**Visit note: hose-fed facade washing drone, 150 a year**

The customer supplies pump trailers to facade cleaning contractors. They want a drone to sell with each trailer, so that one crew can wash walls without a lift or ropes. It hovers by the wall and sprays it, while pump, detergent and water valve stay on the ground.

**Work**
- Lift up to 9 kg of filled hose. The contractors' DN12 hose weighs 0.53 kg/m and must reach 15 m; a light hose of 0.2 kg/m must reach 40 m.
- Take-off mass with lifted hose: 25 kg at most, the legal limit in their main markets.
- Ten minutes in the air with the full hose load. Sites have no mains supply.
- The spray must leave at least 300 mm ahead of the rotor blades.
- One failed motor must still allow a controlled landing.

**Water**
- Pumps give 15 litres a minute at up to 276 bar.
- Their whip hoses end in a G3/8 stud, and their quick-change nozzle holders have a G1/4 female thread.
- A snagged hose may pull with 270 N.
- Spray and detergent reach everything. Housed electronics need IP65.

**Transport**
- It rides complete in a van bay 1.5 m long, 0.6 m wide and 0.95 m high. One person readies it without tools.

**Money and maker**
- Build cost aim: 9,000 euros, bought parts included.
- Our plant is a light-metal shop with some plastics work. It can't lay up composites, and there is money for only two small injection moulds.

# The design

**1. What hose, jet and pavement ask**

I budget 16 kg for the aircraft and 9 kg for the hose. The other loads are:
- Jet: 15 l/min at 276 bar leaves at about 230 m/s and pushes back with 57 N. I design for 70 N. At 25 kg the aircraft leans asin(57/245) = 13° to hold its place.
- Snagged hose: 270 N down at the water inlet.
- Full thrust: 130 N up at each arm's end.
- Hard landing or knock: 3 g.

**2. Eight rotors on four corners**

Four single rotors are cheapest, but one failure drops the aircraft. Eight rotors side by side survive it. With 22-inch propellers, though, they need a ring about 2.0 m across the tips. I stack them in pairs on a 813 mm square, which is 1.37 m wide over the blades. The lower rotor works in the upper one's wash, and I accept that loss.

I estimate 128 N a pair at 5,800 rpm, so four pairs give 512 N. Hover at 25 kg needs about 1.0 N m a motor. A rear motor under the full hose needs about 1.3 N m, against 1.4 continuous and 2.2 peak. That leaves 7% on an estimate, so the motor's heat has to be measured under the full hose. The motors are bought outrunners that drive their propellers directly.

**3. Energy aboard**

A power cable would need a generator and add to the lifted weight. Two 12-cell packs of 11 Ah weigh 5.4 kg and need neither. Full thrust draws about 250 A, or 125 A a pack; each can give 11 × 25 = 275 A. Each pack has its own solid-state switch, so one can fail and the other still bears a landing. A latching button on the rear opens both switches without the flight controller.

**4. Arms that drop beside the body**

Arms that swing level don't pack. The front and rear pivots are 368 mm apart and an arm is 370 mm long, so its motors would land on the next arm's pivot. Mine fold 90° down and end over 110 mm above the ground.

Thrust turns each arm up against a solid stop, so the lock carries no flight load:
- Moment at the pivot: 130 N × 0.37 m = 48 N m.
- The stop bears 22 to 35 mm above the pivot, so it takes 1.4 to 2.2 kN.
- The 6 mm hardened pin is in double shear: 2,200/(2 × 28) = 39 MPa.

A sprung pin locks the arm spread and folded. It is worked by hand, with no motor or damper, which suits the cost aim.

The arm is a 30 × 1 mm tube of 6061. Carbon tube would be lighter, but we can't make it and bought tube costs more. Legs, skids and lance sleeve are aluminium tube too, in 7075, and the mass pays for it.

**5. A deck that is frame and dry box**

The hinge blocks stand between two aluminium plates 52 mm apart. The arm's 48 N m becomes about 920 N in each plate, shared by four M4 screws. The lower plate is 2 mm 7075. The upper is 2.5 mm 6061, soft enough for clinch nuts.

A ring of sintered nylon walls closes the space between two foam gaskets, 3 mm thick and squeezed to 2. Its ducts run through the hinge blocks and meet a foam ring on each spread arm. Motor leads therefore stay inside from controller to motor.

**6. The core carries heat and hose**

Under the deck hangs a sheet-metal trough, 320 × 112 × 198 mm with its nylon end caps. Its sides are aluminium because the eight speed controllers shed their heat there. The floor is 2 mm thick, against 1.2 mm for the sides, since it carries lance and hose.

The radar that holds the distance to the wall tilts up 15°, so it looks nearly level when the aircraft leans into its jet.

**7. A lance with separate jobs for pipe and sleeve**

An aimed nozzle needs a joint, a drive and a high-pressure swivel. A fixed lance needs none, because the aircraft itself climbs and turns. That saves money and weight.

- A 10 × 1.5 mm stainless pipe holds the pressure: 27.6 × 8.5/(2 × 1.5) = 78 MPa.
- An aluminium sleeve, 30 mm and then 25 mm across, gives stiffness. Three rubber discs carry the pipe in it.
- Two saddles at 190 mm centres hold the sleeve. A 270 N snag puts 270 × 230/190 = 327 N on the rear one.
- The pipe's front nipple has a hexagon socket. A 6 mm key holds it while the nose is tightened, so the thin pipe takes no torque.

**8. Packs on the legs**

Packs inside the core would make it larger and slow to reload. I hang one outside each pair of legs, in a tray with a strap. The legs lean 8° to skids at 360 mm centres. A brace ties each leg to the core at the pack's height.

**Making 150 a year**
- Decks, core sheets, trays and braces: laser-cut, and bent where needed. No tools to buy.
- Hinge blocks, sockets, pods, saddles and clamps: milled 6061.
- Pivot pins and water fittings: turned. The pins are then hardened and ground.
- Arms, legs, skids and sleeves: sawn tube, cross-drilled in jigs where bolted or pinned.
- Deck walls, core ends and skid tees: sintered PA12, because there is no money for further moulds.
- Side panels: routed phenolic laminate.
- Canopy: vacuum formed ASA on a cheap tool.
- The two injection moulds go to the lamp lens and the side cover.
- Bought: motors, propellers, cased electronics, packs, connectors, hoses, couplers, nozzle, seals.

**Assembly and service**
1. Glue the wall ring, push the hinge blocks over its ducts and screw them to the lower deck.
2. Wire the core from its open top, snap its motor sockets into the deck and screw the core under it.
3. Pin in the finished arms, fit their locks and plug in their leads. Loose bows in the deck give the 30 mm that a folding arm draws.
4. Fit the upper deck. Its hatch later lets an arm be unplugged.
5. Build the lance, then pressure-test it.
6. Add braces, legs, panels, skids, trays and covers.
7. Fit mast and canopy, then propellers and packs.

**Check against the brief**
- Lift 9 kg: to be tested; I estimate 512 N of thrust against 271 N of weight. That is 17 m of DN12 hose or 45 m of light hose.
- 25 kg at take-off: **missed with the full hose.** The parts come to an estimated 18.6 kg, not the 16 kg budgeted. That leaves 6.4 kg, or 12 m and 32 m, short of the 15 m and 40 m asked. Aluminium for carbon is part of the cause. The aircraft must shed 2.6 kg to lift 9 kg within the limit. Packs of 9 Ah save 5.4 × 2/11 = 1.0 kg, if a flight with the jet on confirms the 0.8 × 18/81 h = 10.7 minutes I expect at 25 kg; the other 1.6 kg is more than all the aluminium tube weighs, so it has to be worked out in plates, panels and milled parts as well as bought carbon tube, and will cost more.
- Ten minutes: to be tested. At 25 kg, 80% of 22 Ah at 81 A lasts 13 minutes; at 27.6 kg I expect about 11.
- Spray ahead of blades: met level, 387 mm; **missed leaning into the jet.** At 16 kg, with little hose lifted, it leans asin(57/157) = 21°, and the upper blades are 334 mm above the lance: 387 × cos 21° − 334 × sin 21° = 242 mm. A wand and pipe 90 mm longer give 326 mm, and 1.44 m in the van.
- One motor lost: to be tested. A single rotor gives an estimated 82 N, and a rear corner with full hose needs about 77 N. That is a landing with the jet off and little in hand. The flight controller is therefore set to shift 20 N from this corner, and 20 N from the one diagonally opposite, to the other two: 77 − 20 = 57 N.
- 276 bar, G3/8 and G1/4: threads met, by a female inlet and a male nose; pressure to be tested.
- 270 N snag: taken at the inlet's end, the sleeve sees 270 × 34/639 = 14 MPa at the rear saddle; the hose fitting's longer lever and the core floor are to be tested. In flight the pull exceeds the spare 512 − 271 = 241 N, so a way to free the hose or land under it has to be worked out.
- IP65: to be tested, lamps included. It can hold only with the arms spread. The motors are IP55. The packs are bought in IP65 cases, as water inside can start a fire. Lacquer alone would leave the lamp boards short of IP65, so their lights and soldered leads are potted 2 mm deep in clear resin on both faces, clear of the screws. The lens leaves room for it: √(34.5² − 18²) − 25 = 4.4 mm at the board's ends, and more between.
- Detergent: not shown. Strong alkali attacks anodised aluminium and the PC lenses, so the customer must name the detergents, and samples must be soaked in them.
- Van bay: met, about 1.35 × 0.51 × 0.84 m folded, with the whip hose laid under the body.
- No tools: met. Locks, blades, straps, plugs and couplers work by hand. On the road only friction would hold the folded blades, so each aircraft needs loose foam holders, which aren't in the model yet.
- Two moulds, no lay-up: met in number; whether the money covers the mould for a 296 × 216 mm cover has to be quoted.
- 9,000 euros: not costed; the parts list has to be priced before release. Served by the fixed lance, hand-worked folds, aluminium tube and few tools.
- Also weak: the packs must be flown equally charged, and cross bolts in the thin tubes may only be snugged to 1 N m. One pack alone would leave no second to land on, so the flight controller refuses take-off while either pack's switch is open.

The model that follows still has the 11 Ah packs, the heavy parts and the short wand. Don't release it before the 2.6 kg are shed, the wand is lengthened, the way out of a snag is worked out, the parts list is priced and the open tests above are passed, the one-motor landing among them.

design.py (build123d, millimetres) builds the pieces and their assembly, and ends with product, the parts list, where each made piece names the folder of its shop programs. Its other words: bodies: what moves as one, the first standing still; joins: how the copies of a body hold; joints: a tree, each at 0 in the pose drawn; stops: copies that meet at the end of a range; cables: drawn only; order: each copy with the way it comes from, and how far; show: about six seconds of the product at work; carries: the load of its use; yearly: how many are made in a year; spec: the ratings, loads, sizes and flows of such a product; drives: what moves each axis; tools: tool points with their payload; balances: it walks, flies, swims or balances. Part 1 of 4:

FILE: design.py
"""Hose-fed facade washing drone: a coaxial X8 with four folding arms, two side batteries and one straight lance."""
import math

from build123d import *


# ---------------------------------------------------------------- layout
HOVER = 400
MOTOR_SQUARE = 813  # rotor axis to rotor axis
ARM_Z = HOVER + 540
ARM_ANGLE = 53  # between an arm and the lance
ARM_LENGTH = 370  # fold pivot to rotor axis
CORNERS = [(1, -1), (1, 1), (-1, 1), (-1, -1)]  # front right, front left, rear left, rear right
ROTOR_ANGLES = [(-15, 39), (-89, 30), (-64, 25), (18, -10)]  # upper and lower propeller of each arm
SKID_Y, SKID_Z = 180, HOVER + 14
LEAN = 8  # of legs and side panels
LANCE_Z = HOVER + 272
CLEAR = {3: 3.4, 4: 4.5}  # clearance holes
CLINCH_HOLE = 4.2
PANEL_PLAY = 0.3  # of studs in plastic walls
LEAD_IN = 0.4
DRAFT = 1  # of moulded pieces
GASKET_T, GASKET_GAP = 3, 2  # closed-cell foam, squeezed by a third

# ---------------------------------------------------------------- arm fold (X along the arm, origin on the tube's axis)
PIVOT_Z, PIVOT_D = -17, 6
KNUCKLE_R = 8
KNUCKLE_RELIEF = (0.5, 44, 8.5)  # depth, height and corner of the recess in which the knuckle runs free
STOP_REACH = 28  # pivot to the end of the heel, against which the folded arm stops
BLOCK_W, BLOCK_LOW, BLOCK_HIGH = 48, -25, 27
BLOCK_BACK, BLOCK_FRONT = -48, 31
BULKHEAD = 5  # its outer face takes the thrust, and it runs on downward as the heel
CHEEK_ROOT, CHEEK_NOSE, CHEEK_R, CHEEK_LEAD = -5, (-23, -13), 9, 1
MOUTH_W, TOP_R = 38.2, 1.5
BAY_W, BAY_R, SCALLOP_R = 30, 5.5, 7  # bay behind the bulkhead
BLOCK_SCREWS = [(x, y) for x in (-19.5, -42.5) for y in (-19, 19)]
BLOCK_THREAD = 10
SOCKET_W, SOCKET_TOP, SOCKET_END = 36, 20, 52
SOCKET_CORNERS = (12, 2)  # upper and lower, along the arm
NECK_D, NECK_FLATS = 35.8, 34
TUBE_D, TUBE_WALL, TUBE_START = 30, 1, 10
BOND_GAP, SLIP_GAP = 0.3, 0.2  # over a drawn tube, where it is glued and where it is bolted or welded
WIRE_BORE = 23
GRIP_D, GRIP_T, GRIP_X = 23.8, 4, 4  # rubber strain relief in the wire bore
MOTOR_LEAD_Y, LAMP_LEAD_Z, GRIP_HOLES, GRIP_SLIT = 6.5, -6.5, (5.5, 2.7), 0.6
CROSS_HOLE = 4.2
SOCKET_BOLT_X = 40
LOCK_X, LOCK_HOLE = 22, (5.2, 4.8)
LOCK_POINTS = [(LOCK_X, PIVOT_Z), (0, PIVOT_Z + LOCK_X)]  # the socket's holes for the spread and the folded arm
PIN_D, PIN_HEAD, PIN_SHANK = 5.97, (10, 3), BLOCK_W - 1.5
PIN_THREAD, PIN_RELIEF, PIN_L, PIN_AF = 5, (3.8, 1.5), BLOCK_W + 8, 8
BUSH, BUSH_PRESS = (6, 8, 8, 12, 1), 0.04  # bore, seat, length, flange, flange thickness; oversize in its reamed seat
LOCK_D, LOCK_PIN, LOCK_TRAVEL, LOCK_THREAD = 10, 5, 5, 17
LOCK_HEX, LOCK_KNOB, LOCK_SPACER_D = (13, 6), (21, 20), 16
LOCK_Y = MOUTH_W / 2 + 0.1 + LOCK_THREAD  # the pin engages 3.8, and slides on the socket's flat side from one hole to the other
FOLD_SEAL_D, FOLD_SEAL_PLAY = 29, 0.4

# ---------------------------------------------------------------- motor pod (origin on the rotor axis)
POD_D, POD_BORE, POD_HALF, POD_FLOOR = 76, 72, 22, 2.5
POD_PAD_W, POD_BLEND, POD_NECK_END, POD_BOLT_X = 42, 10.5, -72, -55
LID_SPIGOT = (71.9, 63, 8)  # outside, inside, depth
LID_SCREW_Z, LID_SCREW_ANGLES = 15.5, (50, 130, 230, 310)
POD_DRAIN = 2
LAMP_WINDOW, LAMP_Z = (36, 16, 5), -2
LENS_PROUD, LENS_WALL, LENS_RIM, LENS_PLAY = 0.5, 1.5, 2.5, 0.1
LAMP_BOARD, LAMP_BOARD_X, LAMP_SCREW_Y = (36, 18, 1.6), 25, 14
LAMP_BOSS, LAMP_PILOT, LAMP_HOLE = 5, 1.8, 2.4
LAMP_PADS = [(-1.85, -5.5), (1.85, -5.5)]  # plus and minus

# ---------------------------------------------------------------- motor 6215 and folding propeller 22 x 8 inch
MOTOR_D, MOTOR_H = 74, 38
MOTOR_PCD, MOTOR_THREAD = 35, 6  # motor foot: 4 x M4 on a 35 mm circle
MOTOR_LEAD_X, MOTOR_LEAD_D = -26, 9
BASE_SKIRT, BASE_FLOOR, BASE_HUB = 12, 3, (26, 30)
STATOR_D, STATOR_Z, STATOR_SLOTS = 62, (12.5, 27.5), 24
CAN_D, CAN_Z, POLES = 72, (12.5, 28), 28
CAP_Z, CAP_SEAT_D = (22.5, 35), 26
BEARING, BEARING_Z = (8, 19, 6), (2, 24)  # 698
PROP_PILOT, PROP_PCD, PROP_THREAD = 6, 18, 7  # propeller seat: 2 x M3 on an 18 mm circle
HUB_H, HUB_W, HUB_PIVOT, HUB_SINK = 12, 26, 25, 2
BLADE_ROOT, BLADE_PIN = (20, 6), 6
BLADE_ROWS = [(13, 15, 4.6, 0), (26, 20, 4.8, 8), (46, 35, 5, 19), (72, 45, 4.6, 18), (112, 44, 4, 14),
              (160, 38, 3.2, 10), (208, 30, 2.4, 8), (240, 21, 1.8, 7), (254, 9, 1, 7)]  # from the pivot, chord, thickness, pitch angle
AIRFOIL = [(-0.5, 0), (-0.15, 0.5), (0.2, 0.65), (0.43, 0.35), (0.5, 0), (0.4, -0.28), (0.1, -0.33), (-0.2, -0.2)]

# ---------------------------------------------------------------- deck
DECK_T, UPPER_T, DECK_END, EAR_BLEND = 2, 2.5, 180, 140  # the upper plate has the softer alloy and the hatch
HEEL_X = -KNUCKLE_R - BULKHEAD
EAR_X = HEEL_X - 0.1  # each hinge block is placed and clocked by its heel, on the edge of the lower deck's ear
LOWER_HALF, UPPER_HALF = 120, 112
DECK_LOW, DECK_HIGH = ARM_Z + BLOCK_LOW, ARM_Z + BLOCK_HIGH  # inner faces of the two plates
DECK_GAP = BLOCK_HIGH - BLOCK_LOW
WALL_T, WALL_LAND, WALL_H = 2, 8, DECK_GAP - 2 * GASKET_GAP  # a closed ring between two gaskets
SIDE_WALL_Y, END_WALL_X, WALL_R, WALL_PLAY = 84, 174, 9, 0.5
SIDE_WALL_L, WALL_LAP, WALL_ROOT = 250, 12, 4
DUCT_COLLAR = 6  # the ring's ducts lead through the hinge blocks and end at the fold seals
STANDOFF_D, STANDOFF_THREAD, STANDOFF_XS, STANDOFF_Y = 7, 10, (-105, -46, 46, 105), 65
WIRE_WAY, WIRE_WAY_X = (84, 88, 14), 102
HATCH = (84, 110, 16)
ARM_PLUG_XS, ARM_PLUG_Y = (28.5, 9.5), 45.5  # upper and lower motor, under the hatch
ARM_PLUG_D, ARM_PLUG_H, ARM_SOCKET_H, ARM_SOCKET_DROP = 15, 20, 8, 8
EDGING = 1.2  # rubber strip round each opening that cables cross

# ---------------------------------------------------------------- core
SHEET_T, SHEET_R = 1.2, 1.2
FLOOR_T, FLOOR_R, FLOOR_FLANGE, FLOOR_HOLE = 2, 2, 17, 11  # the floor carries lance and hose
CORE_L, CORE_W, CORE_H = 320, 112, 198
CORE_Z = DECK_LOW - DECK_T - GASKET_GAP - CORE_H
CORE_IN = CORE_W - 2 * SHEET_T
END_DEEP, END_R, END_T, END_TOP = 14, 12, 2, 3  # the two end caps
END_LAP, END_GAP = 17, 0.15  # their rim is bedded in the sheets
INSERT, INSERT_BOSS = (4, 4, 6), 8  # hole, length, depth of the hole
SHEET_L = CORE_L - 2 * END_DEEP
TOP_FLANGE, FLANGE_HOLE = 16, 9
END_SCREW_ZS = (25, 100, 175)
ESC, ESC_XS, ESC_Z, ESC_HOLES = (38, 66, 18), (-84, -28, 28, 84), 92, 52
SWITCH, SWITCH_Y, SWITCH_Z, SWITCH_HOLES = (38, 62, 16), 20.5, 135, 48  # one for each pack
VOLTS = 44.4  # twelve lithium cells
BOARD, BOARD_LIFT, BOARD_HOLE = (254, 70, 2), 8, 3.2
BOARD_HOLES = [(x, y) for x in (-102, 0, 102) for y in (-29, 29)]
ESC_PAD_PITCH, ESC_PAD_Y, ESC_PIN_HOLE = 7.2, 29, 4.5  # XT60 sockets
PACK_PAD, TERMINAL_PINS = (10, 12), (4, 2.54, 1.5)  # press-fit M5 screw terminals: rows, pitch and hole of their pins
BOARD_PLUGS = {"front right lamp": (122, -18), "radar": (122, -6), "camera": (122, 6), "front left lamp": (122, 18), "rear right lamp": (-122, -18),
               "beacon": (-122, -6), "rear left lamp": (-122, 18), "radio": (-101, 12), "controller A": (101, -12), "controller B": (101, 12)}
GLAND_XS, GLAND_Y, GLAND_HOLE = (-116, -94, -50), 41, 12.2  # plus, minus and data of each pack
DRAIN_AT = (20, GLAND_Y)
RADAR, RADAR_Z, RADAR_HOLES = (64, 56, 16), 150, (48, 40)
RADAR_TILT, RADAR_PAD = 15, (68, 60, 9)  # level when the aircraft leans against its jet, and 27 degrees above the nozzle
CAMERA, CAMERA_Z, CAMERA_HOLES = (36, 36, 16), 75, (26, 26)
SENSOR_HOLE, VENT_Z = 12, 182
BUTTON_Z, BUTTON_D, BUTTON_TRAVEL = 45, 16, 2.5  # on the rear, 116 under the lower rotors

# ---------------------------------------------------------------- avionics
BUFFER, BUFFER_AT = (10, 10), (36, 29)
CONTROLLER, CONTROLLER_HOLES, CUBE = (84, 46, 18), (60, 34), (38, 22)
CONTROLLER_TRAY = (88, 70, 1.5)
RADIO, RADIO_AT, RADIO_HOLES = (56, 40, 24), (86, -28), 64
BEACON, BEACON_AT, BEACON_HOLES = (38, 28, 14), (84, 30), 46
EAR_T = 2  # of their cases
CANOPY, CANOPY_X, CANOPY_R, CANOPY_TOP_R = (184, 170, 76), 38, 30, 12
CANOPY_DRAFT, CANOPY_WALL, CANOPY_FLANGE, CANOPY_ROOT_R = 3, 2, 13, 3
CANOPY_SCREWS = [(-12, -93), (-12, 93), (-100, 0), (100, 0), *((i * 97, j * 70) for i, j in CORNERS)]
SPACER_D = 5  # the canopy's screws clamp on spacers
AERIAL_XS, AERIAL_Z, AERIAL_TILTS = (-24, 42), 55, (-15, 19)
AERIAL_L, AERIAL_STUD = 220, 8
AERIAL_SEAL, AERIAL_GAP = (14, 1.2), 1  # rubber washer, and what it is squeezed to
MAST_X, MAST_D, MAST_WALL, MAST_L = -124, 10, 1, 190
MAST_FLANGE, MAST_COLLAR, MAST_PCD, MAST_BORE = (32, 3), (14, 16), 23, 8
PUCK, STATIC_PORT = (68, 16), (4, 24)  # the barometer's ports in its underside

# ---------------------------------------------------------------- legs and sides (Z up the leg, -Y outward, origin on the skid's axis)
LEG_D, LEG_WALL, LEG_X, LEG_START = 16, 1, 50, 12
LEG_DECK = (DECK_LOW - SKID_Z) / math.cos(math.radians(LEAN))  # where a leg's axis enters the deck
LEG_SEAT, LEG_BOLT, LEG_MOUTH = 42, 26, 18
LEG_SOCKET_W, LEG_WAIST, LEG_FLANGE, LEG_SCREW_X = 37, 21, 8, 13.5
LEG_OUT, LEG_IN = 11, 15  # from a leg's axis to the panel, and to the back of its socket
SKID_D, SKID_WALL, SKID_L = 20, 1, 510
FOOT = (36, 28, 5)  # diameter, length, end wall; 5 proud of the tees
TEE_BARREL, TEE_STEM, TEE_BOLT, TEE_PLAY, TEE_LEAD = (26, 48), (22, 46), 32, 0.3, 0.6
TEE_PIN, TEE_PIN_HOLE = (3, 24), 3.1  # places and clocks each tee on its skid
CLAMP_T, CLAMP_W, CLAMP_BACK, CLAMP_SCREW_X, CLAMP_SLIT = 12, 39, 4, 14.5, (-5, 2)
CLAMP_V, CLAMP_LUG, CLAMP_THREAD = 250, (14, 20), 8
BRACE_W, BRACE_T, BRACE_R, BRACE_TAB = 14, 2, 2, (6, 11)  # ties each leg, and the pack on it, to the core
PANEL_T, PANEL_W, PANEL_LOW = 2, 268, 96
PANEL_WINDOW, PANEL_WINDOW_V = (224, 156, 30), 436  # lightening, behind the cover
COVER_V, COVER_H, COVER_W, COVER_END_W, COVER_R = 452, 216, 296, 268, 22
COVER_DEPTH, COVER_WALL, COVER_BEVEL = 14, 1.8, 6
CELL, CELL_GROOVE, CELL_RISE = 39, 5, 2  # honeycomb pitch across flats
PLAIN_FIELD = (54, 44)
COVER_SCREW_X, COVER_BOSS = 137, (8, 11)
PACK, PACK_X, PACK_V, PACK_R = (216, 78, 94), 0, 200, 5  # 1.58 litres for 488 Wh
PACK_CAP, PACK_RIBS = 16, 7
TRAY_T, TRAY_R, TRAY_BACK, TRAY_LIP, TRAY_TAB, TRAY_PLAY = 1.5, 1.5, 70, 17, 40, 0.8
TRAY_SLOT, TRAY_SLOT_XS, TRAY_SLOT_YS = (26, 8), (-82, -17, 17, 82), (-26, -46, -66)
PAD, PAD_R, PAD_XS = (28, 48, 5), 3, (-87, 0, 87)
STRAP_W, STRAP_T, STRAP_X = 20, 1.2, LEG_X
PLUG, PLUG_X, PLUG_V = (14, 30), -PANEL_W / 2 - 8, 256
PLUG_SCREW_X, PLUG_PITCH = -PANEL_W / 2 + 8, 32
PLUG_SHELL, PLUG_LEAD_PITCH = (26, 10), 9  # behind the panel it turns the leads forward, away from the folded blades

# ---------------------------------------------------------------- lance and hose
BOOM_D, BOOM_X = 30, (-95, 400)
WAND_D, WAND_X, LANCE_WALL = 25, (402, 990), 1
SADDLE_XS, SADDLE_T, SADDLE_W, SADDLE_BAR, SADDLE_SCREW_Y = (-72, 118), 12, 92, 12, 39
SADDLE_RING, SADDLE_WINDOW = 38, (56, 30, 12)
EAR_W, EAR_DROP, PINCH_Z, SLIT = 16, 30, -24, 2
CLAMP_PLAY = 0.05
COUPLING_L, COUPLING_D, COUPLING_BORE, COUPLING_SCREW_X = 52, 36, 23.5, 14
PIPE_D, PIPE_WALL, PIPE_SOCKET = 10, 1.5, 8  # 78 MPa at 276 bar
PIPE_SUPPORT_T, PIPE_SUPPORT_GRIP = 10, 0.4  # three rubber discs put the pipe's first mode near 200 Hz, twice the rotors' top speed
WATER_BORE = 7
SPIGOT_PLAY = 0.4  # in a drawn tube's bore
G38, G14, G_PITCH = 16.66, 13.16, 1.337  # ISO 228 pipe threads G3/8 and G1/4
G38_CORE, G14_CORE, TAP_ROOM, RELIEF = 15.25, 11.8, 3, (11.2, 2.5)
INLET_L, INLET_AF, INLET_SPIGOT, INLET_NOSE, INLET_THREAD = 17, 27, 26, (13, 10), 12  # its spigot reaches under the rear saddle
SEAL_T, INLET_SEAL, TIP_SEAL = 2, (23.8, 17.28), (20.57, 13.74)  # bonded seals G3/8 and G1/4
NIPPLE_D, NIPPLE_BODY, NIPPLE_FLANGE, NIPPLE_STUD = 14, 14, (21, 5), 13
NIPPLE_KEY, NIPPLE_PILOT = 6.05, 6.2  # the stud's bore is a socket for a 6 mm hexagon key, ISO 2936
NOSE_L, NOSE_AF, NOSE_SPIGOT, NOSE_SOCKET, NOSE_STUD = 16, 22, 10, 14, 12
NOSE_X = WAND_X[1] + 1  # it is drawn up against its seal, not against the wand
TIP_COUPLER, NOZZLE = (20, 44), (15, 20)
ORIFICE = 1.2  # 15 litres a minute at 276 bar recoil with 57 N: a lean of 18 degrees near the ground, 13 at 25 kg
HOSE_D, HOSE_BORE, FERRULE, HOSE_GRIP = 25, 13, (28, 34), 24
HOSE_BENDS, HOSE_DROP = ((75, 68), (430, 22)), 110  # radius and angle of the loop behind the lance
HOSE_COUPLER = (31, 46, 24)  # sleeve diameter, socket length, plug length

LOW = (Align.CENTER, Align.CENTER, Align.MIN)
HIGH = (Align.CENTER, Align.CENTER, Align.MAX)
CUT = Mode.SUBTRACT


def facing(point, way):
    """A place at the point, with its Z along the way."""
    return Plane(point, z_dir=way).location


def polar(radius, angles):
    return [(radius * math.cos(math.radians(a)), radius * math.sin(math.radians(a))) for a in angles]


def four(x, y):
    return [(i * x, j * y) for i, j in CORNERS]


def turned(*points):
    """A body of revolution about Z from its (radius, z) profile."""
    with BuildPart() as body:
        with BuildSketch(Plane.XZ):
            Polygon(*points, align=None)
        revolve(axis=Axis.Z)
    return body.part


def hexagon(across, z, height):
    """A hexagon with chamfered corners, standing on z."""
    r, c = across / math.sqrt(3), 0.06 * across
    with BuildPart() as body:
        with BuildSketch(Plane.XY.offset(z)):
            RegularPolygon(across / 2, 6, major_radius=False)
        extrude(amount=height)
        add(turned((0, z), (across / 2 - 0.01, z), (r + 0.1, z + c), (r + 0.1, z + height - c), (across / 2 - 0.01, z + height), (0, z + height)), mode=Mode.INTERSECT)
    return body.part


def fitted_bore(diameter, length):
    """A bore along Z, about the origin, with a lead-in at both ends."""
    r, end, c = diameter / 2, length / 2, LEAD_IN
    return turned((0, -end), (r + c, -end), (r, c - end), (r, end - c), (r + c, end), (0, end))


def bent(plane, points, thickness, radius):
    """The section of a bent sheet, from the corners of its middle line."""
    with BuildSketch(plane) as section:
        with BuildLine():
            FilletPolyline(*points, radius=radius + thickness / 2)
        trace(line_width=thickness)
    return section.sketch


def tube(diameter, wall, length):
    with BuildPart() as body:
        with BuildSketch():
            Circle(diameter / 2)
            Circle(diameter / 2 - wall, mode=CUT)
        extrude(amount=length)
    return body.part


HINGE_X = MOTOR_SQUARE / 2 - ARM_LENGTH * math.cos(math.radians(ARM_ANGLE))
HINGE_Y = MOTOR_SQUARE / 2 - ARM_LENGTH * math.sin(math.radians(ARM_ANGLE))
HEADINGS = [j * (ARM_ANGLE if i > 0 else 180 - ARM_ANGLE) for i, j in CORNERS]
ARMS = [Pos(i * HINGE_X, j * HINGE_Y, ARM_Z) * Rot(0, 0, heading) for (i, j), heading in zip(CORNERS, HEADINGS)]
LEG_LOW_Y = SKID_Y - (DECK_LOW - SKID_Z) * math.tan(math.radians(LEAN))
LEG_SHIFT = DECK_GAP * math.tan(math.radians(LEAN))
BLOCK_POINTS = [tuple((arm * Pos(x, y)).position)[:2] for arm in ARMS for x, y in BLOCK_SCREWS]
STANDOFF_POINTS = [(x, j * STANDOFF_Y) for j in (-1, 1) for x in STANDOFF_XS]
ARM_PLUG_POINTS = [(i * x, j * ARM_PLUG_Y) for i, j in CORNERS for x in ARM_PLUG_XS]
CANOPY_POINTS = [(CANOPY_X + x, y) for x, y in CANOPY_SCREWS]
MAST_POINTS = [(MAST_X + x, y) for x, y in polar(MAST_PCD / 2, (0, 120, 240))]
RADIO_POINTS = [(x + i * pitch / 2, y) for (x, y), pitch in ((RADIO_AT, RADIO_HOLES), (BEACON_AT, BEACON_HOLES)) for i in (-1, 1)]


def leg_screw_points(y):
    return [(i * LEG_X + k * LEG_SCREW_X, j * y) for i, j in CORNERS for k in (-1, 1)]


# ================================================================ deck
def deck_outline(half):
    """What both deck plates share: the outline with its four ears, and the screw holes."""
    back = EAR_X - ((ARMS[1] * Pos(EAR_X, -BLOCK_W / 2)).position.X - DECK_END) / math.cos(math.radians(ARM_ANGLE))
    ear = [tuple((ARMS[1] * Pos(x, y)).position)[:2] for x, y in ((back, -BLOCK_W / 2), (EAR_X, -BLOCK_W / 2), (EAR_X, BLOCK_W / 2))] + [(EAR_BLEND, half)]
    with BuildSketch() as plan:
        Polygon(*[(i * x, j * y) for i, j in CORNERS for x, y in ear[::i * j]], align=None)
        fillet(plan.vertices(), 3)
        with Locations(*BLOCK_POINTS):
            Circle(CLEAR[4] / 2, mode=CUT)
        with Locations(*STANDOFF_POINTS):
            Circle(CLEAR[3] / 2, mode=CUT)
    return plan.sketch


def make_lower_deck():
    with BuildPart() as plate:
        with BuildSketch():
            add(deck_outline(LOWER_HALF))
            with Locations((-WIRE_WAY_X, 0), (WIRE_WAY_X, 0)):
                RectangleRounded(*WIRE_WAY, mode=CUT)
            with Locations(*four(LEG_X, LEG_LOW_Y + LEG_D / 2)):
                SlotCenterToCenter(LEG_D, LEG_D + 1, rotation=90, mode=CUT)
            with Locations(*leg_screw_points(LEG_LOW_Y), *four(*BUFFER_AT)):
                Circle(CLEAR[4] / 2, mode=CUT)
            with Locations(*ARM_PLUG_POINTS):
                Circle((ARM_PLUG_D + SLIP_GAP) / 2, mode=CUT)
        extrude(amount=DECK_T)
    return plate.part


def make_upper_deck():
    with BuildPart() as plate:
        with BuildSketch():
            add(deck_outline(UPPER_HALF))
            RectangleRounded(*HATCH, mode=CUT)
            with Locations(*leg_screw_points(LEG_LOW_Y - LEG_SHIFT)):
                Circle(CLEAR[4] / 2, mode=CUT)
            with Locations(*CANOPY_POINTS, *MAST_POINTS, *RADIO_POINTS):
                Circle(CLINCH_HOLE / 2, mode=CUT)
            with Locations((MAST_X, 0)):
                Circle(MAST_BORE / 2, mode=CUT)
        extrude(amount=UPPER_T)
    return plate.part


def wall_plan(inset):
    """The ring of walls seen from above, or so far inside it. Its corners are cut off behind the hinge blocks."""
    corner, slope = (ARMS[1] * Pos(BLOCK_BACK - WALL_PLAY - inset, 0)).position, math.tan(math.radians(ARM_ANGLE))
    x, y = END_WALL_X - inset, SIDE_WALL_Y - inset
    facet = [(x, corner.Y - (x - corner.X) / slope), (corner.X - (y - corner.Y) * slope, y)]
    with BuildSketch() as plan:
        Polygon(*[(i * u, j * v) for i, j in CORNERS for u, v in facet[::i * j]], align=None)
        fillet(plan.vertices(), WALL_R - inset)
    return plan.sketch


def wall_channel(inset):
    """The section of a side wall with its two gasket lands, or of the tongue so far inside it."""
    with BuildSketch() as section:
        with Locations((SIDE_WALL_Y - WALL_LAND, WALL_H / 2)):
            Rectangle(WALL_LAND - inset, WALL_H - 2 * inset, align=(Align.MIN, Align.CENTER))
            Rectangle(WALL_LAND - inset - WALL_T, WALL_H - 2 * (inset + WALL_T), align=(Align.MIN, Align.CENTER), mode=CUT)
    return section.sketch


def make_side_wall():
    with BuildPart() as wall:
        extrude(Plane.YZ * wall_channel(0), amount=SIDE_WALL_L / 2, both=True)
    return wall.part


def make_end_wall():
    bore, pipe, collar, c = WIRE_BORE / 2, WIRE_BORE / 2 + WALL_T, FOLD_SEAL_D / 2, LEAD_IN
    root, end = BLOCK_BACK - WALL_PLAY - WALL_T, -KNUCKLE_R
    ducts = [Pos(0, 0, -DECK_LOW - GASKET_GAP) * arm * Plane.YZ.location for arm in ARMS[:2]]
    with BuildPart() as wall:
        extrude(wall_plan(0), amount=WALL_H)
        extrude(Plane.XY.offset(WALL_T) * wall_plan(WALL_T), amount=WALL_H - 2 * WALL_T, mode=CUT)
        extrude(wall_plan(WALL_LAND), amount=WALL_H, mode=CUT)
        split(bisect_by=Plane.YZ.offset(SIDE_WALL_L / 2))
        with Locations(*[((SIDE_WALL_L + WALL_ROOT) / 2, j * (SIDE_WALL_Y - WALL_LAND / 2)) for j in (-1, 1)]):
            Box(WALL_ROOT, WALL_LAND, WALL_H, align=LOW)
        tongue = extrude(Plane.YZ.offset(SIDE_WALL_L / 2) * wall_channel(WALL_T + END_GAP), amount=WALL_LAP, dir=(-1, 0, 0))
        mirror(tongue, about=Plane.XZ)
        with Locations(*ducts):
            add(turned((0, root), (pipe, root), (pipe, end - DUCT_COLLAR - 2), (collar, end - DUCT_COLLAR), (collar, end - c), (collar - c, end), (0, end)))
            add(turned((0, root - 1), (bore + 1, root - 1), (bore + 1, root), (bore, root + 1), (bore, end - c), (bore + c, end), (0, end)), mode=CUT)
    return wall.part


def make_deck_gasket():
    with BuildPart() as gasket:
        with BuildSketch():
            add(wall_plan(0))
            add(wall_plan(WALL_LAND), mode=CUT)
        extrude(amount=GASKET_T)
    return gasket.part


def make_standoff():
    with BuildPart() as post:
        Cylinder(STANDOFF_D / 2, DECK_GAP, align=LOW)
        chamfer(post.edges().filter_by(GeomType.CIRCLE), LEAD_IN)
        with Locations(Pos(0, 0, DECK_GAP), Rot(180, 0, 0)):
            Hole(1.5, STANDOFF_THREAD)
    return post.part


# ================================================================ arm
def block_bay():
    """The bay of a hinge block, seen from above."""
    middle = (BLOCK_SCREWS[0][0] + BLOCK_SCREWS[-1][0]) / 2
    with BuildSketch() as bay:
        with Locations((HEEL_X, 0)):
            RectangleRounded(2 * (HEEL_X - BLOCK_BACK), BAY_W, BAY_R, align=(Align.MAX, Align.CENTER))
        with Locations((middle, 0)):
            SlotCenterToCenter(BAY_W, 2 * SCALLOP_R, rotation=90)
    return bay.sketch


def block_side():
    """A hinge block seen from the side: body, heel and the cheeks that stiffen it."""
    heel = PIVOT_Z - STOP_REACH
    with BuildSketch() as side:
        Polygon((BLOCK_BACK, BLOCK_LOW), (HEEL_X, BLOCK_LOW), (HEEL_X, heel), (CHEEK_ROOT, heel), *[(BLOCK_FRONT, z) for z in CHEEK_NOSE],
                (CHEEK_ROOT, BLOCK_HIGH), (BLOCK_BACK, BLOCK_HIGH), align=None)
        fillet(side.vertices().group_by(Axis.X)[-1], CHEEK_R)
    return side.sketch


def make_hinge_block():
    deep, high, corner = KNUCKLE_RELIEF
    half = [(-KNUCKLE_R, MOUTH_W / 2), (BLOCK_FRONT - CHEEK_LEAD, MOUTH_W / 2), (BLOCK_FRONT + CHEEK_LEAD, MOUTH_W / 2 + 2 * CHEEK_LEAD)]
    with BuildPart() as block:
        extrude(Plane.XZ * block_side(), amount=BLOCK_W / 2, both=True)
        with BuildSketch():
            Polygon(*[(x, -y) for x, y in half], *half[::-1], align=None)  # the mouth, with its lead-in
        extrude(amount=DECK_GAP, both=True, mode=CUT)
        with BuildSketch(Plane.YZ.offset(-KNUCKLE_R)):
            with Locations((0, PIVOT_Z)):
                RectangleRounded(MOUTH_W, high, corner)
        extrude(amount=-deep, mode=CUT)
        with BuildSketch(Plane.YZ.offset(-KNUCKLE_R)):
            Circle((FOLD_SEAL_D + FOLD_SEAL_PLAY) / 2)
        extrude(amount=-BULKHEAD - BAY_R, mode=CUT)
        extrude(block_bay(), amount=DECK_GAP, both=True, mode=CUT)
        with Locations(*[Pos(x, y, BLOCK_HIGH) for x, y in BLOCK_SCREWS], *[facing((x, y, BLOCK_LOW), (0, 0, -1)) for x, y in BLOCK_SCREWS]):
            Hole(2, BLOCK_THREAD)
        with Locations(facing((LOCK_X, 0, PIVOT_Z), (0, 1, 0))):
            Cylinder(LOCK_D / 2, BLOCK_W, mode=CUT)  # both cheeks are tapped, so that one block serves left and right
        with Locations(facing((0, 0, PIVOT_Z), (0, 1, 0))):
            add(fitted_bore(PIVOT_D, BLOCK_W), mode=CUT)
    return block.part


def neck_section():
    """The round neck that takes the arm tube, with a flat above and below for its cross bolt."""
    with BuildSketch() as neck:
        Circle(NECK_D / 2)
        Rectangle(NECK_D + 1, NECK_FLATS, mode=Mode.INTERSECT)
    return neck.sketch


def socket_section():
    with BuildSketch() as root:
        with Locations((0, SOCKET_TOP)):
            Rectangle(SOCKET_W, SOCKET_TOP - BLOCK_LOW, align=(Align.CENTER, Align.MAX))
        fillet(root.vertices().group_by(Axis.Y)[-1], SOCKET_CORNERS[0])
        fillet(root.vertices().group_by(Axis.Y)[0], SOCKET_CORNERS[1])
    return root.sketch


def make_arm_socket():
    seat, recess, floor = (TUBE_D + BOND_GAP) / 2, (FOLD_SEAL_D + FOLD_SEAL_PLAY) / 2, GASKET_GAP - KNUCKLE_R
    with BuildPart() as socket:
        with BuildSketch(Plane.XZ) as side:
            Polygon((-KNUCKLE_R, BLOCK_LOW), (STOP_REACH, BLOCK_LOW), (STOP_REACH, SOCKET_TOP), (-KNUCKLE_R, SOCKET_TOP), align=None)
            fillet(side.vertices().group_by(Axis.X)[0].sort_by(Axis.Y)[0], KNUCKLE_R)
            fillet(side.vertices().group_by(Axis.Y)[-1].sort_by(Axis.X)[0], TOP_R)
        extrude(amount=SOCKET_W, both=True)
        extrude(Plane.YZ * socket_section(), amount=SOCKET_END, both=True, mode=Mode.INTERSECT)
        extrude(Plane.YZ.offset(STOP_REACH) * neck_section(), amount=SOCKET_END - STOP_REACH)
        with BuildSketch():
            Polygon((-KNUCKLE_R, 0), (-KNUCKLE_R, recess), (floor, recess), (floor, WIRE_BORE / 2 + LEAD_IN), (floor + LEAD_IN, WIRE_BORE / 2), (TUBE_START, WIRE_BORE / 2), (TUBE_START, seat),
                    (SOCKET_END - LEAD_IN, seat), (SOCKET_END, seat + LEAD_IN), (SOCKET_END, 0), align=None)
        revolve(axis=Axis.X, mode=CUT)
        with Locations(facing((0, 0, PIVOT_Z), (0, 1, 0))):
            add(fitted_bore(BUSH[1], SOCKET_W), mode=CUT)
        with Locations((SOCKET_BOLT_X, 0, 0)):
            Cylinder(CROSS_HOLE / 2, NECK_D, mode=CUT)
        with Locations(*[facing((x, j * SOCKET_W / 2, z), (0, j, 0)) for x, z in LOCK_POINTS for j in (-1, 1)]):
            Hole(LOCK_HOLE[0] / 2, LOCK_HOLE[1])
    return socket.part


def spanner_flats(across, low, high):
    with BuildPart() as flats:
        with Locations((0, -across, low), (0, across, low)):
            Box(2 * across, across, high - low, align=LOW)
    return flats.part


def make_pivot_pin():
    (head, high), r, c = PIN_HEAD, PIN_D / 2, LEAD_IN
    stud, neck, relief = PIN_THREAD / 2, PIN_RELIEF[0] / 2, -PIN_SHANK - PIN_RELIEF[1]
    with BuildPart() as pin:
        add(turned((0, high), (head / 2 - c, high), (head / 2, high - c), (head / 2, 0), (r, 0), (r, c - PIN_SHANK), (r - c, -PIN_SHANK), (neck, -PIN_SHANK),
                   (neck, relief), (stud, relief), (stud, c - PIN_L), (stud - c, -PIN_L), (0, -PIN_L)))
        add(spanner_flats(PIN_AF, 0.5, high), mode=CUT)
    return pin.part


def make_fold_seal():
    return tube(FOLD_SEAL_D, (FOLD_SEAL_D - WIRE_BORE) / 2, GASKET_T)


def make_cable_clamp():
    with BuildPart() as clamp:
        with BuildSketch():
            Circle(GRIP_D / 2)
            for turn, reach, d in ((0, MOTOR_LEAD_Y, GRIP_HOLES[0]), (180, MOTOR_LEAD_Y, GRIP_HOLES[0]), (-90, -LAMP_LEAD_Z, GRIP_HOLES[1])):
                with Locations(Rot(0, 0, turn) * Pos(reach, 0)):
                    Circle(d / 2, mode=CUT)
                    Rectangle(GRIP_D / 2, GRIP_SLIT, align=(Align.MIN, Align.CENTER), mode=CUT)  # a lead is laid in with its plug on; the bore squeezes the slit shut
        extrude(amount=GRIP_T)
    return clamp.part


def make_lock_spacer():
    with BuildPart() as spacer:
        add(tube(LOCK_SPACER_D, (LOCK_SPACER_D - LOCK_D - 0.2) / 2, LOCK_Y - BLOCK_W / 2))
        chamfer(spacer.edges().filter_by(GeomType.CIRCLE).group_by(SortBy.RADIUS)[-1], LEAD_IN)
    return spacer.part


ARM_TUBE_L = ARM_LENGTH - POD_D / 2 - TUBE_START
ARM_TUBE_HOLES = (SOCKET_BOLT_X - TUBE_START, ARM_LENGTH + POD_BOLT_X - TUBE_START)


def cross_drilled(diameter, wall, length, holes, size=CROSS_HOLE):
    with BuildPart() as body:
        add(tube(diameter, wall, length))
        with Locations(*[facing((0, 0, z), (0, 1, 0)) for z in holes]):
            Cylinder(size / 2, 2 * diameter, mode=CUT)
    return body.part


def make_arm_tube():
    return cross_drilled(TUBE_D, TUBE_WALL, ARM_TUBE_L, ARM_TUBE_HOLES)


MOTOR_POINTS = polar(MOTOR_PCD / 2, (45, 135, 225, 315))
POD_TOP = POD_HALF - POD_FLOOR


def motor_face():
    """Holes for a motor's four screws and its leads."""
    with BuildSketch() as holes:
        with Locations(*MOTOR_POINTS):
            Circle(CLEAR[4] / 2)
        with Locations((MOTOR_LEAD_X, 0)):
            Circle(MOTOR_LEAD_D / 2)
    return holes.sketch


def pod_plan():
    with BuildSketch() as plan:
        Circle(POD_D / 2)
        Rectangle(POD_D / 2, POD_PAD_W, align=(Align.MAX, Align.CENTER))
        fillet([v for v in plan.vertices() if v.X > 1 - POD_D / 2 and abs(abs(v.Y) - POD_PAD_W / 2) < 0.01], POD_BLEND)
    return plan.sketch


def make_motor_pod():
    seat = (TUBE_D + BOND_GAP) / 2
    with BuildPart() as pod:
        extrude(Plane.XY.offset(-POD_HALF) * pod_plan(), amount=POD_HALF + POD_TOP)
        extrude(Plane.YZ.offset(POD_NECK_END) * neck_section(), amount=-POD_NECK_END - POD_D / 2)
        add(turned((0, -POD_TOP), (POD_BORE / 2, -POD_TOP), (POD_BORE / 2, POD_TOP - LEAD_IN), (POD_BORE / 2 + LEAD_IN, POD_TOP), (0, POD_TOP)), mode=CUT)
        with BuildSketch():
            Polygon((POD_NECK_END, 0), (POD_NECK_END, seat + LEAD_IN), (POD_NECK_END + LEAD_IN, seat), (-POD_D / 2, seat), (-POD_D / 2, WIRE_BORE / 2), (0, WIRE_BORE / 2), (0, 0), align=None)
        revolve(axis=Axis.X, mode=CUT)
        with BuildSketch(Plane.YZ):
            with Locations((0, LAMP_Z)):
                RectangleRounded(*LAMP_WINDOW)
        extrude(amount=POD_D, mode=CUT)
        extrude(motor_face(), amount=-POD_HALF, mode=CUT)
        with Locations((POD_BOLT_X, 0, 0)):
            Cylinder(CROSS_HOLE / 2, NECK_D, mode=CUT)
        with Locations(*[facing((x, y, LID_SCREW_Z), (x, y, 0)) for x, y in polar(POD_BORE / 2, LID_SCREW_ANGLES)]):
            Cylinder(CLEAR[3] / 2, POD_D - POD_BORE + 2, mode=CUT)
        with Locations(*[facing((0, j * POD_BORE / 2, POD_DRAIN - POD_TOP), (0, j, 0)) for j in (-1, 1)]):
            Cylinder(POD_DRAIN / 2, POD_D - POD_BORE + 2, mode=CUT)
    return pod.part


def make_pod_lid():
    outer, inner, low = LID_SPIGOT[0] / 2, LID_SPIGOT[1] / 2, POD_TOP - LID_SPIGOT[2]
    with BuildPart() as lid:
        add(turned((0, POD_HALF), (POD_D / 2 - LEAD_IN, POD_HALF), (POD_D / 2, POD_HALF - LEAD_IN), (POD_D / 2, POD_TOP), (outer, POD_TOP),
                   (outer, low + LEAD_IN), (outer - LEAD_IN, low), (inner, low), (inner, POD_TOP), (0, POD_TOP)))
        extrude(motor_face(), amount=POD_HALF, mode=CUT)
        with Locations(*[facing((x, y, LID_SCREW_Z), (x, y, 0)) for x, y in polar(inner, LID_SCREW_ANGLES)]):
            Cylinder(1.5, 2 * (outer - inner) + 2, mode=CUT)
    return lid.part


def make_lens():
    wide, high, corner = LAMP_WINDOW
    with BuildPart() as lens:
        with BuildSketch(Plane.YZ.offset(LAMP_BOARD_X + 3)):
            RectangleRounded(wide - LENS_PLAY, high - LENS_PLAY, corner)
        extrude(amount=POD_D / 4, taper=DRAFT)
        Cylinder(POD_D / 2 + LENS_PROUD, POD_D, mode=Mode.INTERSECT)
        with BuildPart() as rim:
            with BuildSketch(Plane.YZ):
                RectangleRounded(wide + 2 * LENS_RIM, high + 2 * LENS_RIM, corner + LENS_RIM)
            extrude(amount=POD_D)
            Cylinder(POD_BORE / 2 - 0.05, POD_D, mode=Mode.INTERSECT)
        Cylinder(POD_BORE / 2 - LENS_WALL, POD_D, mode=CUT)
        with Locations(*[facing((LAMP_BOARD_X, j * LAMP_SCREW_Y, 0), (1, 0, 0)) for j in (-1, 1)]):
            Cone(LAMP_BOSS / 2 - 0.2, LAMP_BOSS / 2, 8, align=LOW)
            Cone(LAMP_PILOT / 2 + 0.05, LAMP_PILOT / 2 - 0.05, 6, align=LOW, mode=CUT)
    return lens.part


def make_lamp_board():
    with BuildPart() as board:
        with BuildSketch():
            Rectangle(*LAMP_BOARD[:2])
            with Locations((-LAMP_SCREW_Y, 0), (LAMP_SCREW_Y, 0)):
                Circle(LAMP_HOLE / 2, mode=CUT)
        extrude(amount=LAMP_BOARD[2])
    return board.part


# ================================================================ core
FLOOR_SCREW_XS, END_SCREW_X = (-LEG_X - 60, -LEG_X, LEG_X, LEG_X + 60), SHEET_L / 2 - FLANGE_HOLE
CORE_POINTS = [(x, FLOOR_HOLE) for x in FLOOR_SCREW_XS] + [(i * END_SCREW_X, z) for i in (1, -1) for z in END_SCREW_ZS]
ESC_POINTS = [(x, ESC_Z + k * ESC_HOLES / 2) for x in ESC_XS for k in (-1, 1)]
GLAND_POINTS = [(x, j * GLAND_Y) for j in (-1, 1) for x in GLAND_XS]
SADDLE_POINTS = [(x, j * SADDLE_SCREW_Y) for x in SADDLE_XS for j in (-1, 1)]
RADAR_SEAT = Pos(0, RADAR_Z, -RADAR_PAD[2]) * Rot(RADAR_TILT, 0, 0)
CAMERA_SEAT = Pos(0, CAMERA_Z)
SWITCH_POINTS = [(x, SWITCH_Z + y) for x, y in four(SWITCH_Y, SWITCH_HOLES / 2)]


def make_core_side():
    # aluminium, because it is the speed controllers' heat spreader
    t = SHEET_T
    with BuildPart() as side:
        extrude(bent(Plane.YZ, [(t / 2, 0), (t / 2, CORE_H - t / 2), (-TOP_FLANGE, CORE_H - t / 2)], t, SHEET_R), amount=SHEET_L / 2, both=True)
        with BuildSketch(Plane.XZ):
            with Locations(*CORE_POINTS, *ESC_POINTS):
                Circle(CLEAR[3] / 2)
        extrude(amount=-t, mode=CUT)
        with Locations(*[(x, CORE_W / 2 - STANDOFF_Y, CORE_H) for x in STANDOFF_XS]):
            Hole(CLEAR[3] / 2, t)
    return side.part


def make_core_floor():
    t, y = FLOOR_T, (CORE_IN - FLOOR_T) / 2
    with BuildPart() as floor:
        extrude(bent(Plane.YZ, [(-y, FLOOR_FLANGE), (-y, t / 2), (y, t / 2), (y, FLOOR_FLANGE)], t, FLOOR_R), amount=SHEET_L / 2, both=True)
        with BuildSketch():
            with Locations(*BOARD_HOLES):
                Circle(CLINCH_HOLE / 2)
            with Locations(*GLAND_POINTS, DRAIN_AT):
                Circle(GLAND_HOLE / 2)
            with Locations(*SADDLE_POINTS):
                Circle(CLEAR[4] / 2)
        extrude(amount=t, mode=CUT)
        with Locations(*[facing((x, 0, FLOOR_HOLE), (0, 1, 0)) for x in FLOOR_SCREW_XS]):
            Cylinder(CLINCH_HOLE / 2, CORE_W, mode=CUT)
    return floor.part


def end_plan(inset, back):
    """An end cap seen from above, or so far inside it, back to this depth."""
    with BuildSketch(Plane.XZ) as plan:
        with Locations((0, inset)):
            Rectangle(CORE_W - 2 * inset, back - inset, align=(Align.CENTER, Align.MIN))
        fillet(plan.vertices().group_by(Axis.Y)[0], END_R - inset)
    return plan.sketch


def rim_section(inset):
    """The inside of the sheet-metal trough, where an end cap's rim lies, or so far inside it."""
    side, flange, floor = CORE_IN / 2 - inset, CORE_IN / 2 - FLOOR_T - inset, FLOOR_T + inset
    half = [(flange, floor), (flange, FLOOR_FLANGE + inset), (side, FLOOR_FLANGE + inset), (side, CORE_H)]
    with BuildSketch() as section:
        Polygon(*half, *[(-x, y) for x, y in half[::-1]], align=None)
        fillet(section.vertices().group_by(Axis.Y)[0], FLOOR_R)
    return section.sketch


def core_end():
    """An end cap of the core: X across, Y up, Z inward from its outer face. Its top completes the land of the core's gasket."""
    screw_z, floor = END_DEEP + FLANGE_HOLE, FLOOR_T + END_GAP + END_T
    with BuildPart() as end:
        extrude(end_plan(0, END_DEEP), amount=CORE_H, dir=(0, 1, 0))
        extrude(Pos(0, floor) * end_plan(END_T, END_R + 0.5), amount=CORE_H - END_TOP - floor, dir=(0, 1, 0), mode=CUT)
        with BuildSketch(Plane.XZ.offset(-CORE_H)) as land:
            Rectangle(CORE_W + 2 * TOP_FLANGE, END_DEEP, align=(Align.CENTER, Align.MIN))
            fillet(land.vertices().group_by(Axis.Y)[0], END_R)
        extrude(amount=END_TOP)
        extrude(Plane.XY.offset(END_DEEP) * rim_section(END_GAP), amount=END_LAP)
        extrude(Plane.XY.offset(END_DEEP) * rim_section(END_GAP + END_T), amount=END_LAP, mode=CUT)
        with BuildSketch(Plane.XY.offset(END_DEEP)):
            add(rim_section(END_GAP + END_T))
            Rectangle(CORE_W, CORE_H - END_TOP, align=(Align.CENTER, Align.MIN), mode=Mode.INTERSECT)
        extrude(amount=-END_T, mode=CUT)
        with Locations(*[facing((i * (CORE_IN / 2 - END_GAP), y, screw_z), (i, 0, 0)) for i in (-1, 1) for y in END_SCREW_ZS]):
            Cylinder(INSERT_BOSS / 2, INSERT[2] + END_T, align=HIGH)
            Cylinder(INSERT[0] / 2, INSERT[2], align=HIGH, mode=CUT)
    return end.part


def make_core_rear():
    with BuildPart() as end:
        add(core_end())
        with BuildSketch():
            with Locations(*SWITCH_POINTS):
                Circle(CLEAR[3] / 2)
            with Locations((0, BUTTON_Z)):
                Circle((BUTTON_D + PANEL_PLAY) / 2)
            with Locations((0, VENT_Z)):
                Circle(GLAND_HOLE / 2)
        extrude(amount=END_T, mode=CUT)
    return end.part


def make_core_front():
    wide, high, proud = RADAR_PAD
    with BuildPart() as end:
        add(core_end())
        with BuildPart():
            with BuildSketch(Plane(RADAR_SEAT)):
                RectangleRounded(wide, high, 6)
            extrude(amount=3 * proud)
            split(bisect_by=Plane.XY.offset(END_T), keep=Keep.BOTTOM)
        with BuildSketch(Plane(RADAR_SEAT).offset(END_T)):
            RectangleRounded(wide - 2 * END_T, high - 2 * END_T, 6 - END_T)
        extrude(amount=2 * proud + END_T, mode=CUT)
        for seat, holes in ((RADAR_SEAT, RADAR_HOLES), (CAMERA_SEAT, CAMERA_HOLES)):
            with BuildSketch(Plane(seat)):
                Circle(SENSOR_HOLE / 2)
                with GridLocations(*holes, 2, 2):
                    Circle(CLEAR[3] / 2)
            extrude(amount=END_T, mode=CUT)
    return end.part


def make_core_gasket():
    with BuildPart() as gasket:
        with BuildSketch():
            RectangleRounded(CORE_L, CORE_W + 2 * TOP_FLANGE, END_R)
            RectangleRounded(SHEET_L + 2, CORE_W + 2 * SHEET_R, 3, mode=CUT)
            with Locations(*STANDOFF_POINTS):
                Circle(SPACER_D / 2, mode=CUT)
        extrude(amount=GASKET_T)
    return gasket.part


def make_power_board():
    rows, pitch, pin = TERMINAL_PINS
    with BuildPart() as board:
        with BuildSketch():
            Rectangle(*BOARD[:2])
            with Locations(*BOARD_HOLES):
                Circle(BOARD_HOLE / 2, mode=CUT)
            with Locations(*[(x, 0) for x in ESC_XS]), GridLocations(ESC_PAD_PITCH, 2 * ESC_PAD_Y, 2, 2):
                Circle(ESC_PIN_HOLE / 2, mode=CUT)
            with Locations(*four(*PACK_PAD)), GridLocations(pitch, pitch, rows, rows):
                Circle(pin / 2, mode=CUT)
        extrude(amount=BOARD[2])
    return board.part


# ================================================================ avionics
def make_controller_tray():
    with BuildPart() as tray:
        with BuildSketch():
            RectangleRounded(*CONTROLLER_TRAY[:2], 6)
            RectangleRounded(CONTROLLER_HOLES[0] - 16, CONTROLLER_HOLES[1], 6, mode=CUT)
            with Locations(*four(*BUFFER_AT)):
                Circle(CLEAR[4] / 2, mode=CUT)
            with GridLocations(*CONTROLLER_HOLES, 2, 2):
                Circle(CLEAR[3] / 2, mode=CUT)
        extrude(amount=CONTROLLER_TRAY[2])
    return tray.part


def canopy_plan(inset):
    with BuildSketch() as plan:
        RectangleRounded(CANOPY[0] - 2 * inset, CANOPY[1] - 2 * inset, CANOPY_R - inset)
    return plan.sketch

def canopy_form(inset, beyond=CANOPY_FLANGE, below=CANOPY_WALL):
    """The dome on its flange, as a solid: its outside, or so far inside it."""
    foot, slope = CANOPY_WALL - inset, math.tan(math.radians(CANOPY_DRAFT))
    with BuildPart() as dome:
        extrude(Plane.XY.offset(foot) * canopy_plan(inset * (1 - slope)), amount=CANOPY[2] - CANOPY_WALL, taper=CANOPY_DRAFT)
        fillet(dome.faces().sort_by(Axis.Z)[-1].edges(), CANOPY_TOP_R - inset)
        extrude(Plane.XY.offset(foot) * canopy_plan(-beyond), amount=-below)
        fillet(dome.faces().filter_by(Axis.Z).sort_by(Axis.Z)[1].inner_wires()[0].edges(), CANOPY_ROOT_R + inset)
    return dome.part


AERIAL_Y = (AERIAL_Z - CANOPY_WALL) * math.tan(math.radians(CANOPY_DRAFT)) - CANOPY[1] / 2
AERIAL_SEATS = [Pos(x, AERIAL_Y, AERIAL_Z) * Rot(90 - CANOPY_DRAFT, 0, 0) for x in AERIAL_XS]


def make_canopy():
    with BuildPart() as canopy:
        add(canopy_form(0))
        add(canopy_form(CANOPY_WALL), mode=CUT)
        with Locations(*CANOPY_SCREWS):
            Cylinder(CLEAR[3] / 2, 2 * CANOPY_WALL, mode=CUT)
        with Locations(*AERIAL_SEATS):
            Cylinder((AERIAL_STUD + PANEL_PLAY) / 2, 3 * CANOPY_WALL, mode=CUT)
    return canopy.part


def make_canopy_gasket():
    with BuildPart() as gasket:
        with BuildSketch():
            add(canopy_plan(-CANOPY_FLANGE))
            add(canopy_plan(0), mode=CUT)
            with Locations(*CANOPY_SCREWS):
                Circle(SPACER_D / 2, mode=CUT)
        extrude(amount=GASKET_T)
    return gasket.part


def make_mast():
    return tube(MAST_D, MAST_WALL, MAST_L)


def make_mast_flange():
    (d, t), (collar, high), seat = MAST_FLANGE, MAST_COLLAR, (MAST_D + BOND_GAP) / 2
    with BuildPart() as flange:
        add(turned((MAST_BORE / 2, 0), (d / 2, 0), (d / 2, t), (collar / 2, t), (collar / 2, high - LEAD_IN), (collar / 2 - LEAD_IN, high),
                   (seat + LEAD_IN, high), (seat, high - LEAD_IN), (seat, t), (MAST_BORE / 2, t)))
        with PolarLocations(MAST_PCD / 2, 3):
            Cylinder(CLEAR[3] / 2, t, align=LOW, mode=CUT)
    return flange.part


# ================================================================ legs
def on_deck(y, z):
    """A point (y, z) of the deck, counted from where a leg enters it, in the leg's own axes."""
    lean = math.radians(LEAN)
    return y * math.cos(lean) - z * math.sin(lean), y * math.sin(lean) + z * math.cos(lean)


def leg_socket_band(low, high, beyond=0):
    """The outline of a leg socket between two heights above the lower deck."""
    lean = math.radians(LEAN)
    return [(y, z / math.cos(lean) + y * math.tan(lean)) for y, z in ((-LEG_OUT - beyond, low), (LEG_IN + beyond, low), (LEG_IN + beyond, high), (-LEG_OUT - beyond, high))]


LEG_SOCKET_TAPS = [((i * LEG_SCREW_X, *on_deck(y, z)), (0, *on_deck(0, way))) for y, z, way in ((0, 0, 1), (LEG_SHIFT, DECK_GAP, -1)) for i in (-1, 1)]


def make_leg_socket():
    with BuildPart() as socket:
        with BuildSketch(Plane.YZ):
            Polygon(*leg_socket_band(0, DECK_GAP), align=None)
        extrude(amount=LEG_SOCKET_W / 2, both=True)
        for i in (-1, 1):
            with BuildSketch(Plane.YZ.offset(i * LEG_WAIST / 2)):
                Polygon(*leg_socket_band(LEG_FLANGE, DECK_GAP - LEG_FLANGE, 1), align=None)
            extrude(amount=i * LEG_WAIST, mode=CUT)
        with Locations((0, 0, LEG_SEAT)):
            Cylinder((LEG_D + SLIP_GAP) / 2, DECK_GAP, align=HIGH, mode=CUT)
        with Locations(facing((0, 0, 0), (0, *on_deck(0, 1)))):
            Cone(LEG_MOUTH / 2, LEG_MOUTH / 2 - 2, 2, align=LOW, mode=CUT)
        with Locations(facing((0, 0, LEG_BOLT), (0, 1, 0))):
            Cylinder(CROSS_HOLE / 2, LEG_OUT, align=HIGH, mode=CUT)
            Cylinder(2, LEG_IN, align=LOW, mode=CUT)
        with Locations(*[facing(point, way) for point, way in LEG_SOCKET_TAPS]):
            Cylinder(2, 2 * LEG_FLANGE + 2, mode=CUT)
    return socket.part


LEG_L = LEG_DECK + LEG_SEAT - LEG_START
LEG_HOLES = (TEE_BOLT - LEG_START, LEG_DECK + LEG_BOLT - LEG_START)


def make_leg():
    return cross_drilled(LEG_D, LEG_WALL, LEG_L, LEG_HOLES)


SKID_HOLES = (SKID_L / 2 - LEG_X, SKID_L / 2 + LEG_X)


def make_skid():
    return cross_drilled(SKID_D, SKID_WALL, SKID_L, SKID_HOLES, TEE_PIN_HOLE)


def make_skid_tee():
    with BuildPart() as tee:
        Cylinder(TEE_BARREL[0] / 2, TEE_BARREL[1], rotation=(0, 90, 0))
        chamfer(tee.edges().filter_by(GeomType.CIRCLE), 1)
        Cylinder(TEE_STEM[0] / 2, TEE_STEM[1], rotation=(0, 0, 45), align=LOW)
        with Locations(facing((0, 0, TEE_BOLT), (0, 1, 0))):
            Cylinder(5, TEE_STEM[0] + 1)  # seats for the bolt's head and nut
            Cylinder(CLEAR[4] / 2, TEE_BARREL[0], mode=CUT)
        add(fitted_bore(SKID_D + TEE_PLAY, TEE_BARREL[1]), rotation=(0, 90, 0), mode=CUT)
        Cylinder((TEE_PIN[0] + TEE_PLAY) / 2, 2 * TEE_BARREL[0], rotation=(90, 0, 0), mode=CUT)
        r, top = (LEG_D + TEE_PLAY) / 2, TEE_STEM[1]
        add(turned((0, 0), (r - 2, 0), (r - 2, LEG_START), (r, LEG_START), (r, top - TEE_LEAD), (r + TEE_LEAD, top), (0, top)), mode=CUT)
    return tee.part


def clamp_plan():
    with BuildSketch() as plan:
        with Locations((0, -LEG_OUT)):
            RectangleRounded(CLAMP_W, LEG_OUT + CLAMP_BACK, 2, align=(Align.CENTER, Align.MIN))
        Circle(LEG_OUT - 0.5)
        RectangleRounded(*CLAMP_LUG, 1, align=(Align.CENTER, Align.MIN))  # for the brace
        fillet([v for v in plan.vertices() if CLAMP_BACK - 0.01 < v.Y < LEG_OUT and abs(v.X) < LEG_OUT], 3.5)
    return plan.sketch


def make_leg_clamp():
    with BuildPart() as clamp:
        extrude(clamp_plan(), amount=CLAMP_T / 2, both=True)
        add(fitted_bore(LEG_D + SLIP_GAP, CLAMP_T), mode=CUT)
        with Locations(facing((0, CLAMP_LUG[1], 0), (0, 1, 0))):
            Hole(2, CLAMP_THREAD)
        with Locations((CLAMP_W / 2, CLAMP_SLIT[0], 0)):
            Box(CLAMP_W, CLAMP_SLIT[1], CLAMP_T, mode=CUT)
        with Locations(*[facing((i * CLAMP_SCREW_X, 0, 0), (0, 1, 0)) for i in (-1, 1)]):
            Cylinder(2, 2 * LEG_OUT, mode=CUT)
        with Locations(facing((CLAMP_SCREW_X, CLAMP_SLIT[0], 0), (0, 1, 0))):
            Cylinder(CLEAR[4] / 2, LEG_OUT, align=HIGH, mode=CUT)  # this screw draws the slit shut
    return clamp.part


# A brace's origin is its screw hole on the core's wall, and -Y is outward. Its other tab lies on the lug of a leg clamp.
BRACE_EYE = Pos(0, CORE_W / 2 - SKID_Y, SKID_Z - CORE_Z - FLOOR_HOLE) * Rot(-LEAN, 0, 0) * Pos(0, CLAMP_LUG[1], CLAMP_V)
BRACE_LINE = [(-BRACE_T / 2, BRACE_TAB[0]), (-BRACE_T / 2, -BRACE_TAB[1]), *[tuple((BRACE_EYE * Pos(0, BRACE_T / 2, v)).position)[1:] for v in (BRACE_TAB[1], -BRACE_TAB[0])]]


def make_leg_brace():
    with BuildPart() as brace:
        extrude(bent(Plane.YZ, BRACE_LINE, BRACE_T, BRACE_R), amount=BRACE_W / 2, both=True)
        for place, d in ((Pos(), CLEAR[3]), (BRACE_EYE, CLEAR[4])):
            with Locations(place):
                Cylinder(d / 2, 2 * BRACE_T + 1, rotation=(90, 0, 0), mode=CUT)
    return brace.part


# ================================================================ sides (X along the lance, Y up the panel, Z outward)
TRAY_BOLT_XS = [i * LEG_X + k * CLAMP_SCREW_X for i in (-1, 1) for k in (-1, 1)]
PLUG_POINTS = [(PLUG_SCREW_X, PLUG_V + k * PLUG_PITCH / 2) for k in (-1, 1)]


def cover_outline(inset=0):
    with BuildSketch() as outline:
        Polygon((COVER_END_W / 2, -COVER_H / 2), (COVER_W / 2, 0), (COVER_END_W / 2, COVER_H / 2), (-COVER_END_W / 2, COVER_H / 2), (-COVER_W / 2, 0), (-COVER_END_W / 2, -COVER_H / 2), align=None)
        fillet(outline.vertices(), COVER_R)
        if inset:
            offset(amount=-inset)
    return outline.sketch


def make_side_panel():
    with BuildPart() as panel:
        with BuildSketch() as plan:
            half = [(PANEL_W / 2, PANEL_LOW), (PANEL_W / 2, COVER_V - COVER_H / 2), (COVER_W / 2, COVER_V), (COVER_END_W / 2, COVER_V + COVER_H / 2)]
            Polygon(*half, *[(-x, y) for x, y in half[::-1]], align=None)
            fillet(plan.vertices().group_by(Axis.Y)[0], 8)
            fillet([v for v in plan.vertices() if v.Y > PLUG_V], COVER_R)
            with Locations(*[(x, CLAMP_V) for x in TRAY_BOLT_XS], *[(i * x, y) for i in (-1, 1) for x, y in ((LEG_X, LEG_DECK + LEG_BOLT), (COVER_SCREW_X, COVER_V))]):
                Circle(CLEAR[4] / 2, mode=CUT)
            with Locations((0, PANEL_WINDOW_V)):
                RectangleRounded(*PANEL_WINDOW, mode=CUT)
            with Locations(*PLUG_POINTS):
                Circle(CLEAR[3] / 2, mode=CUT)
        extrude(amount=PANEL_T)
    return panel.part
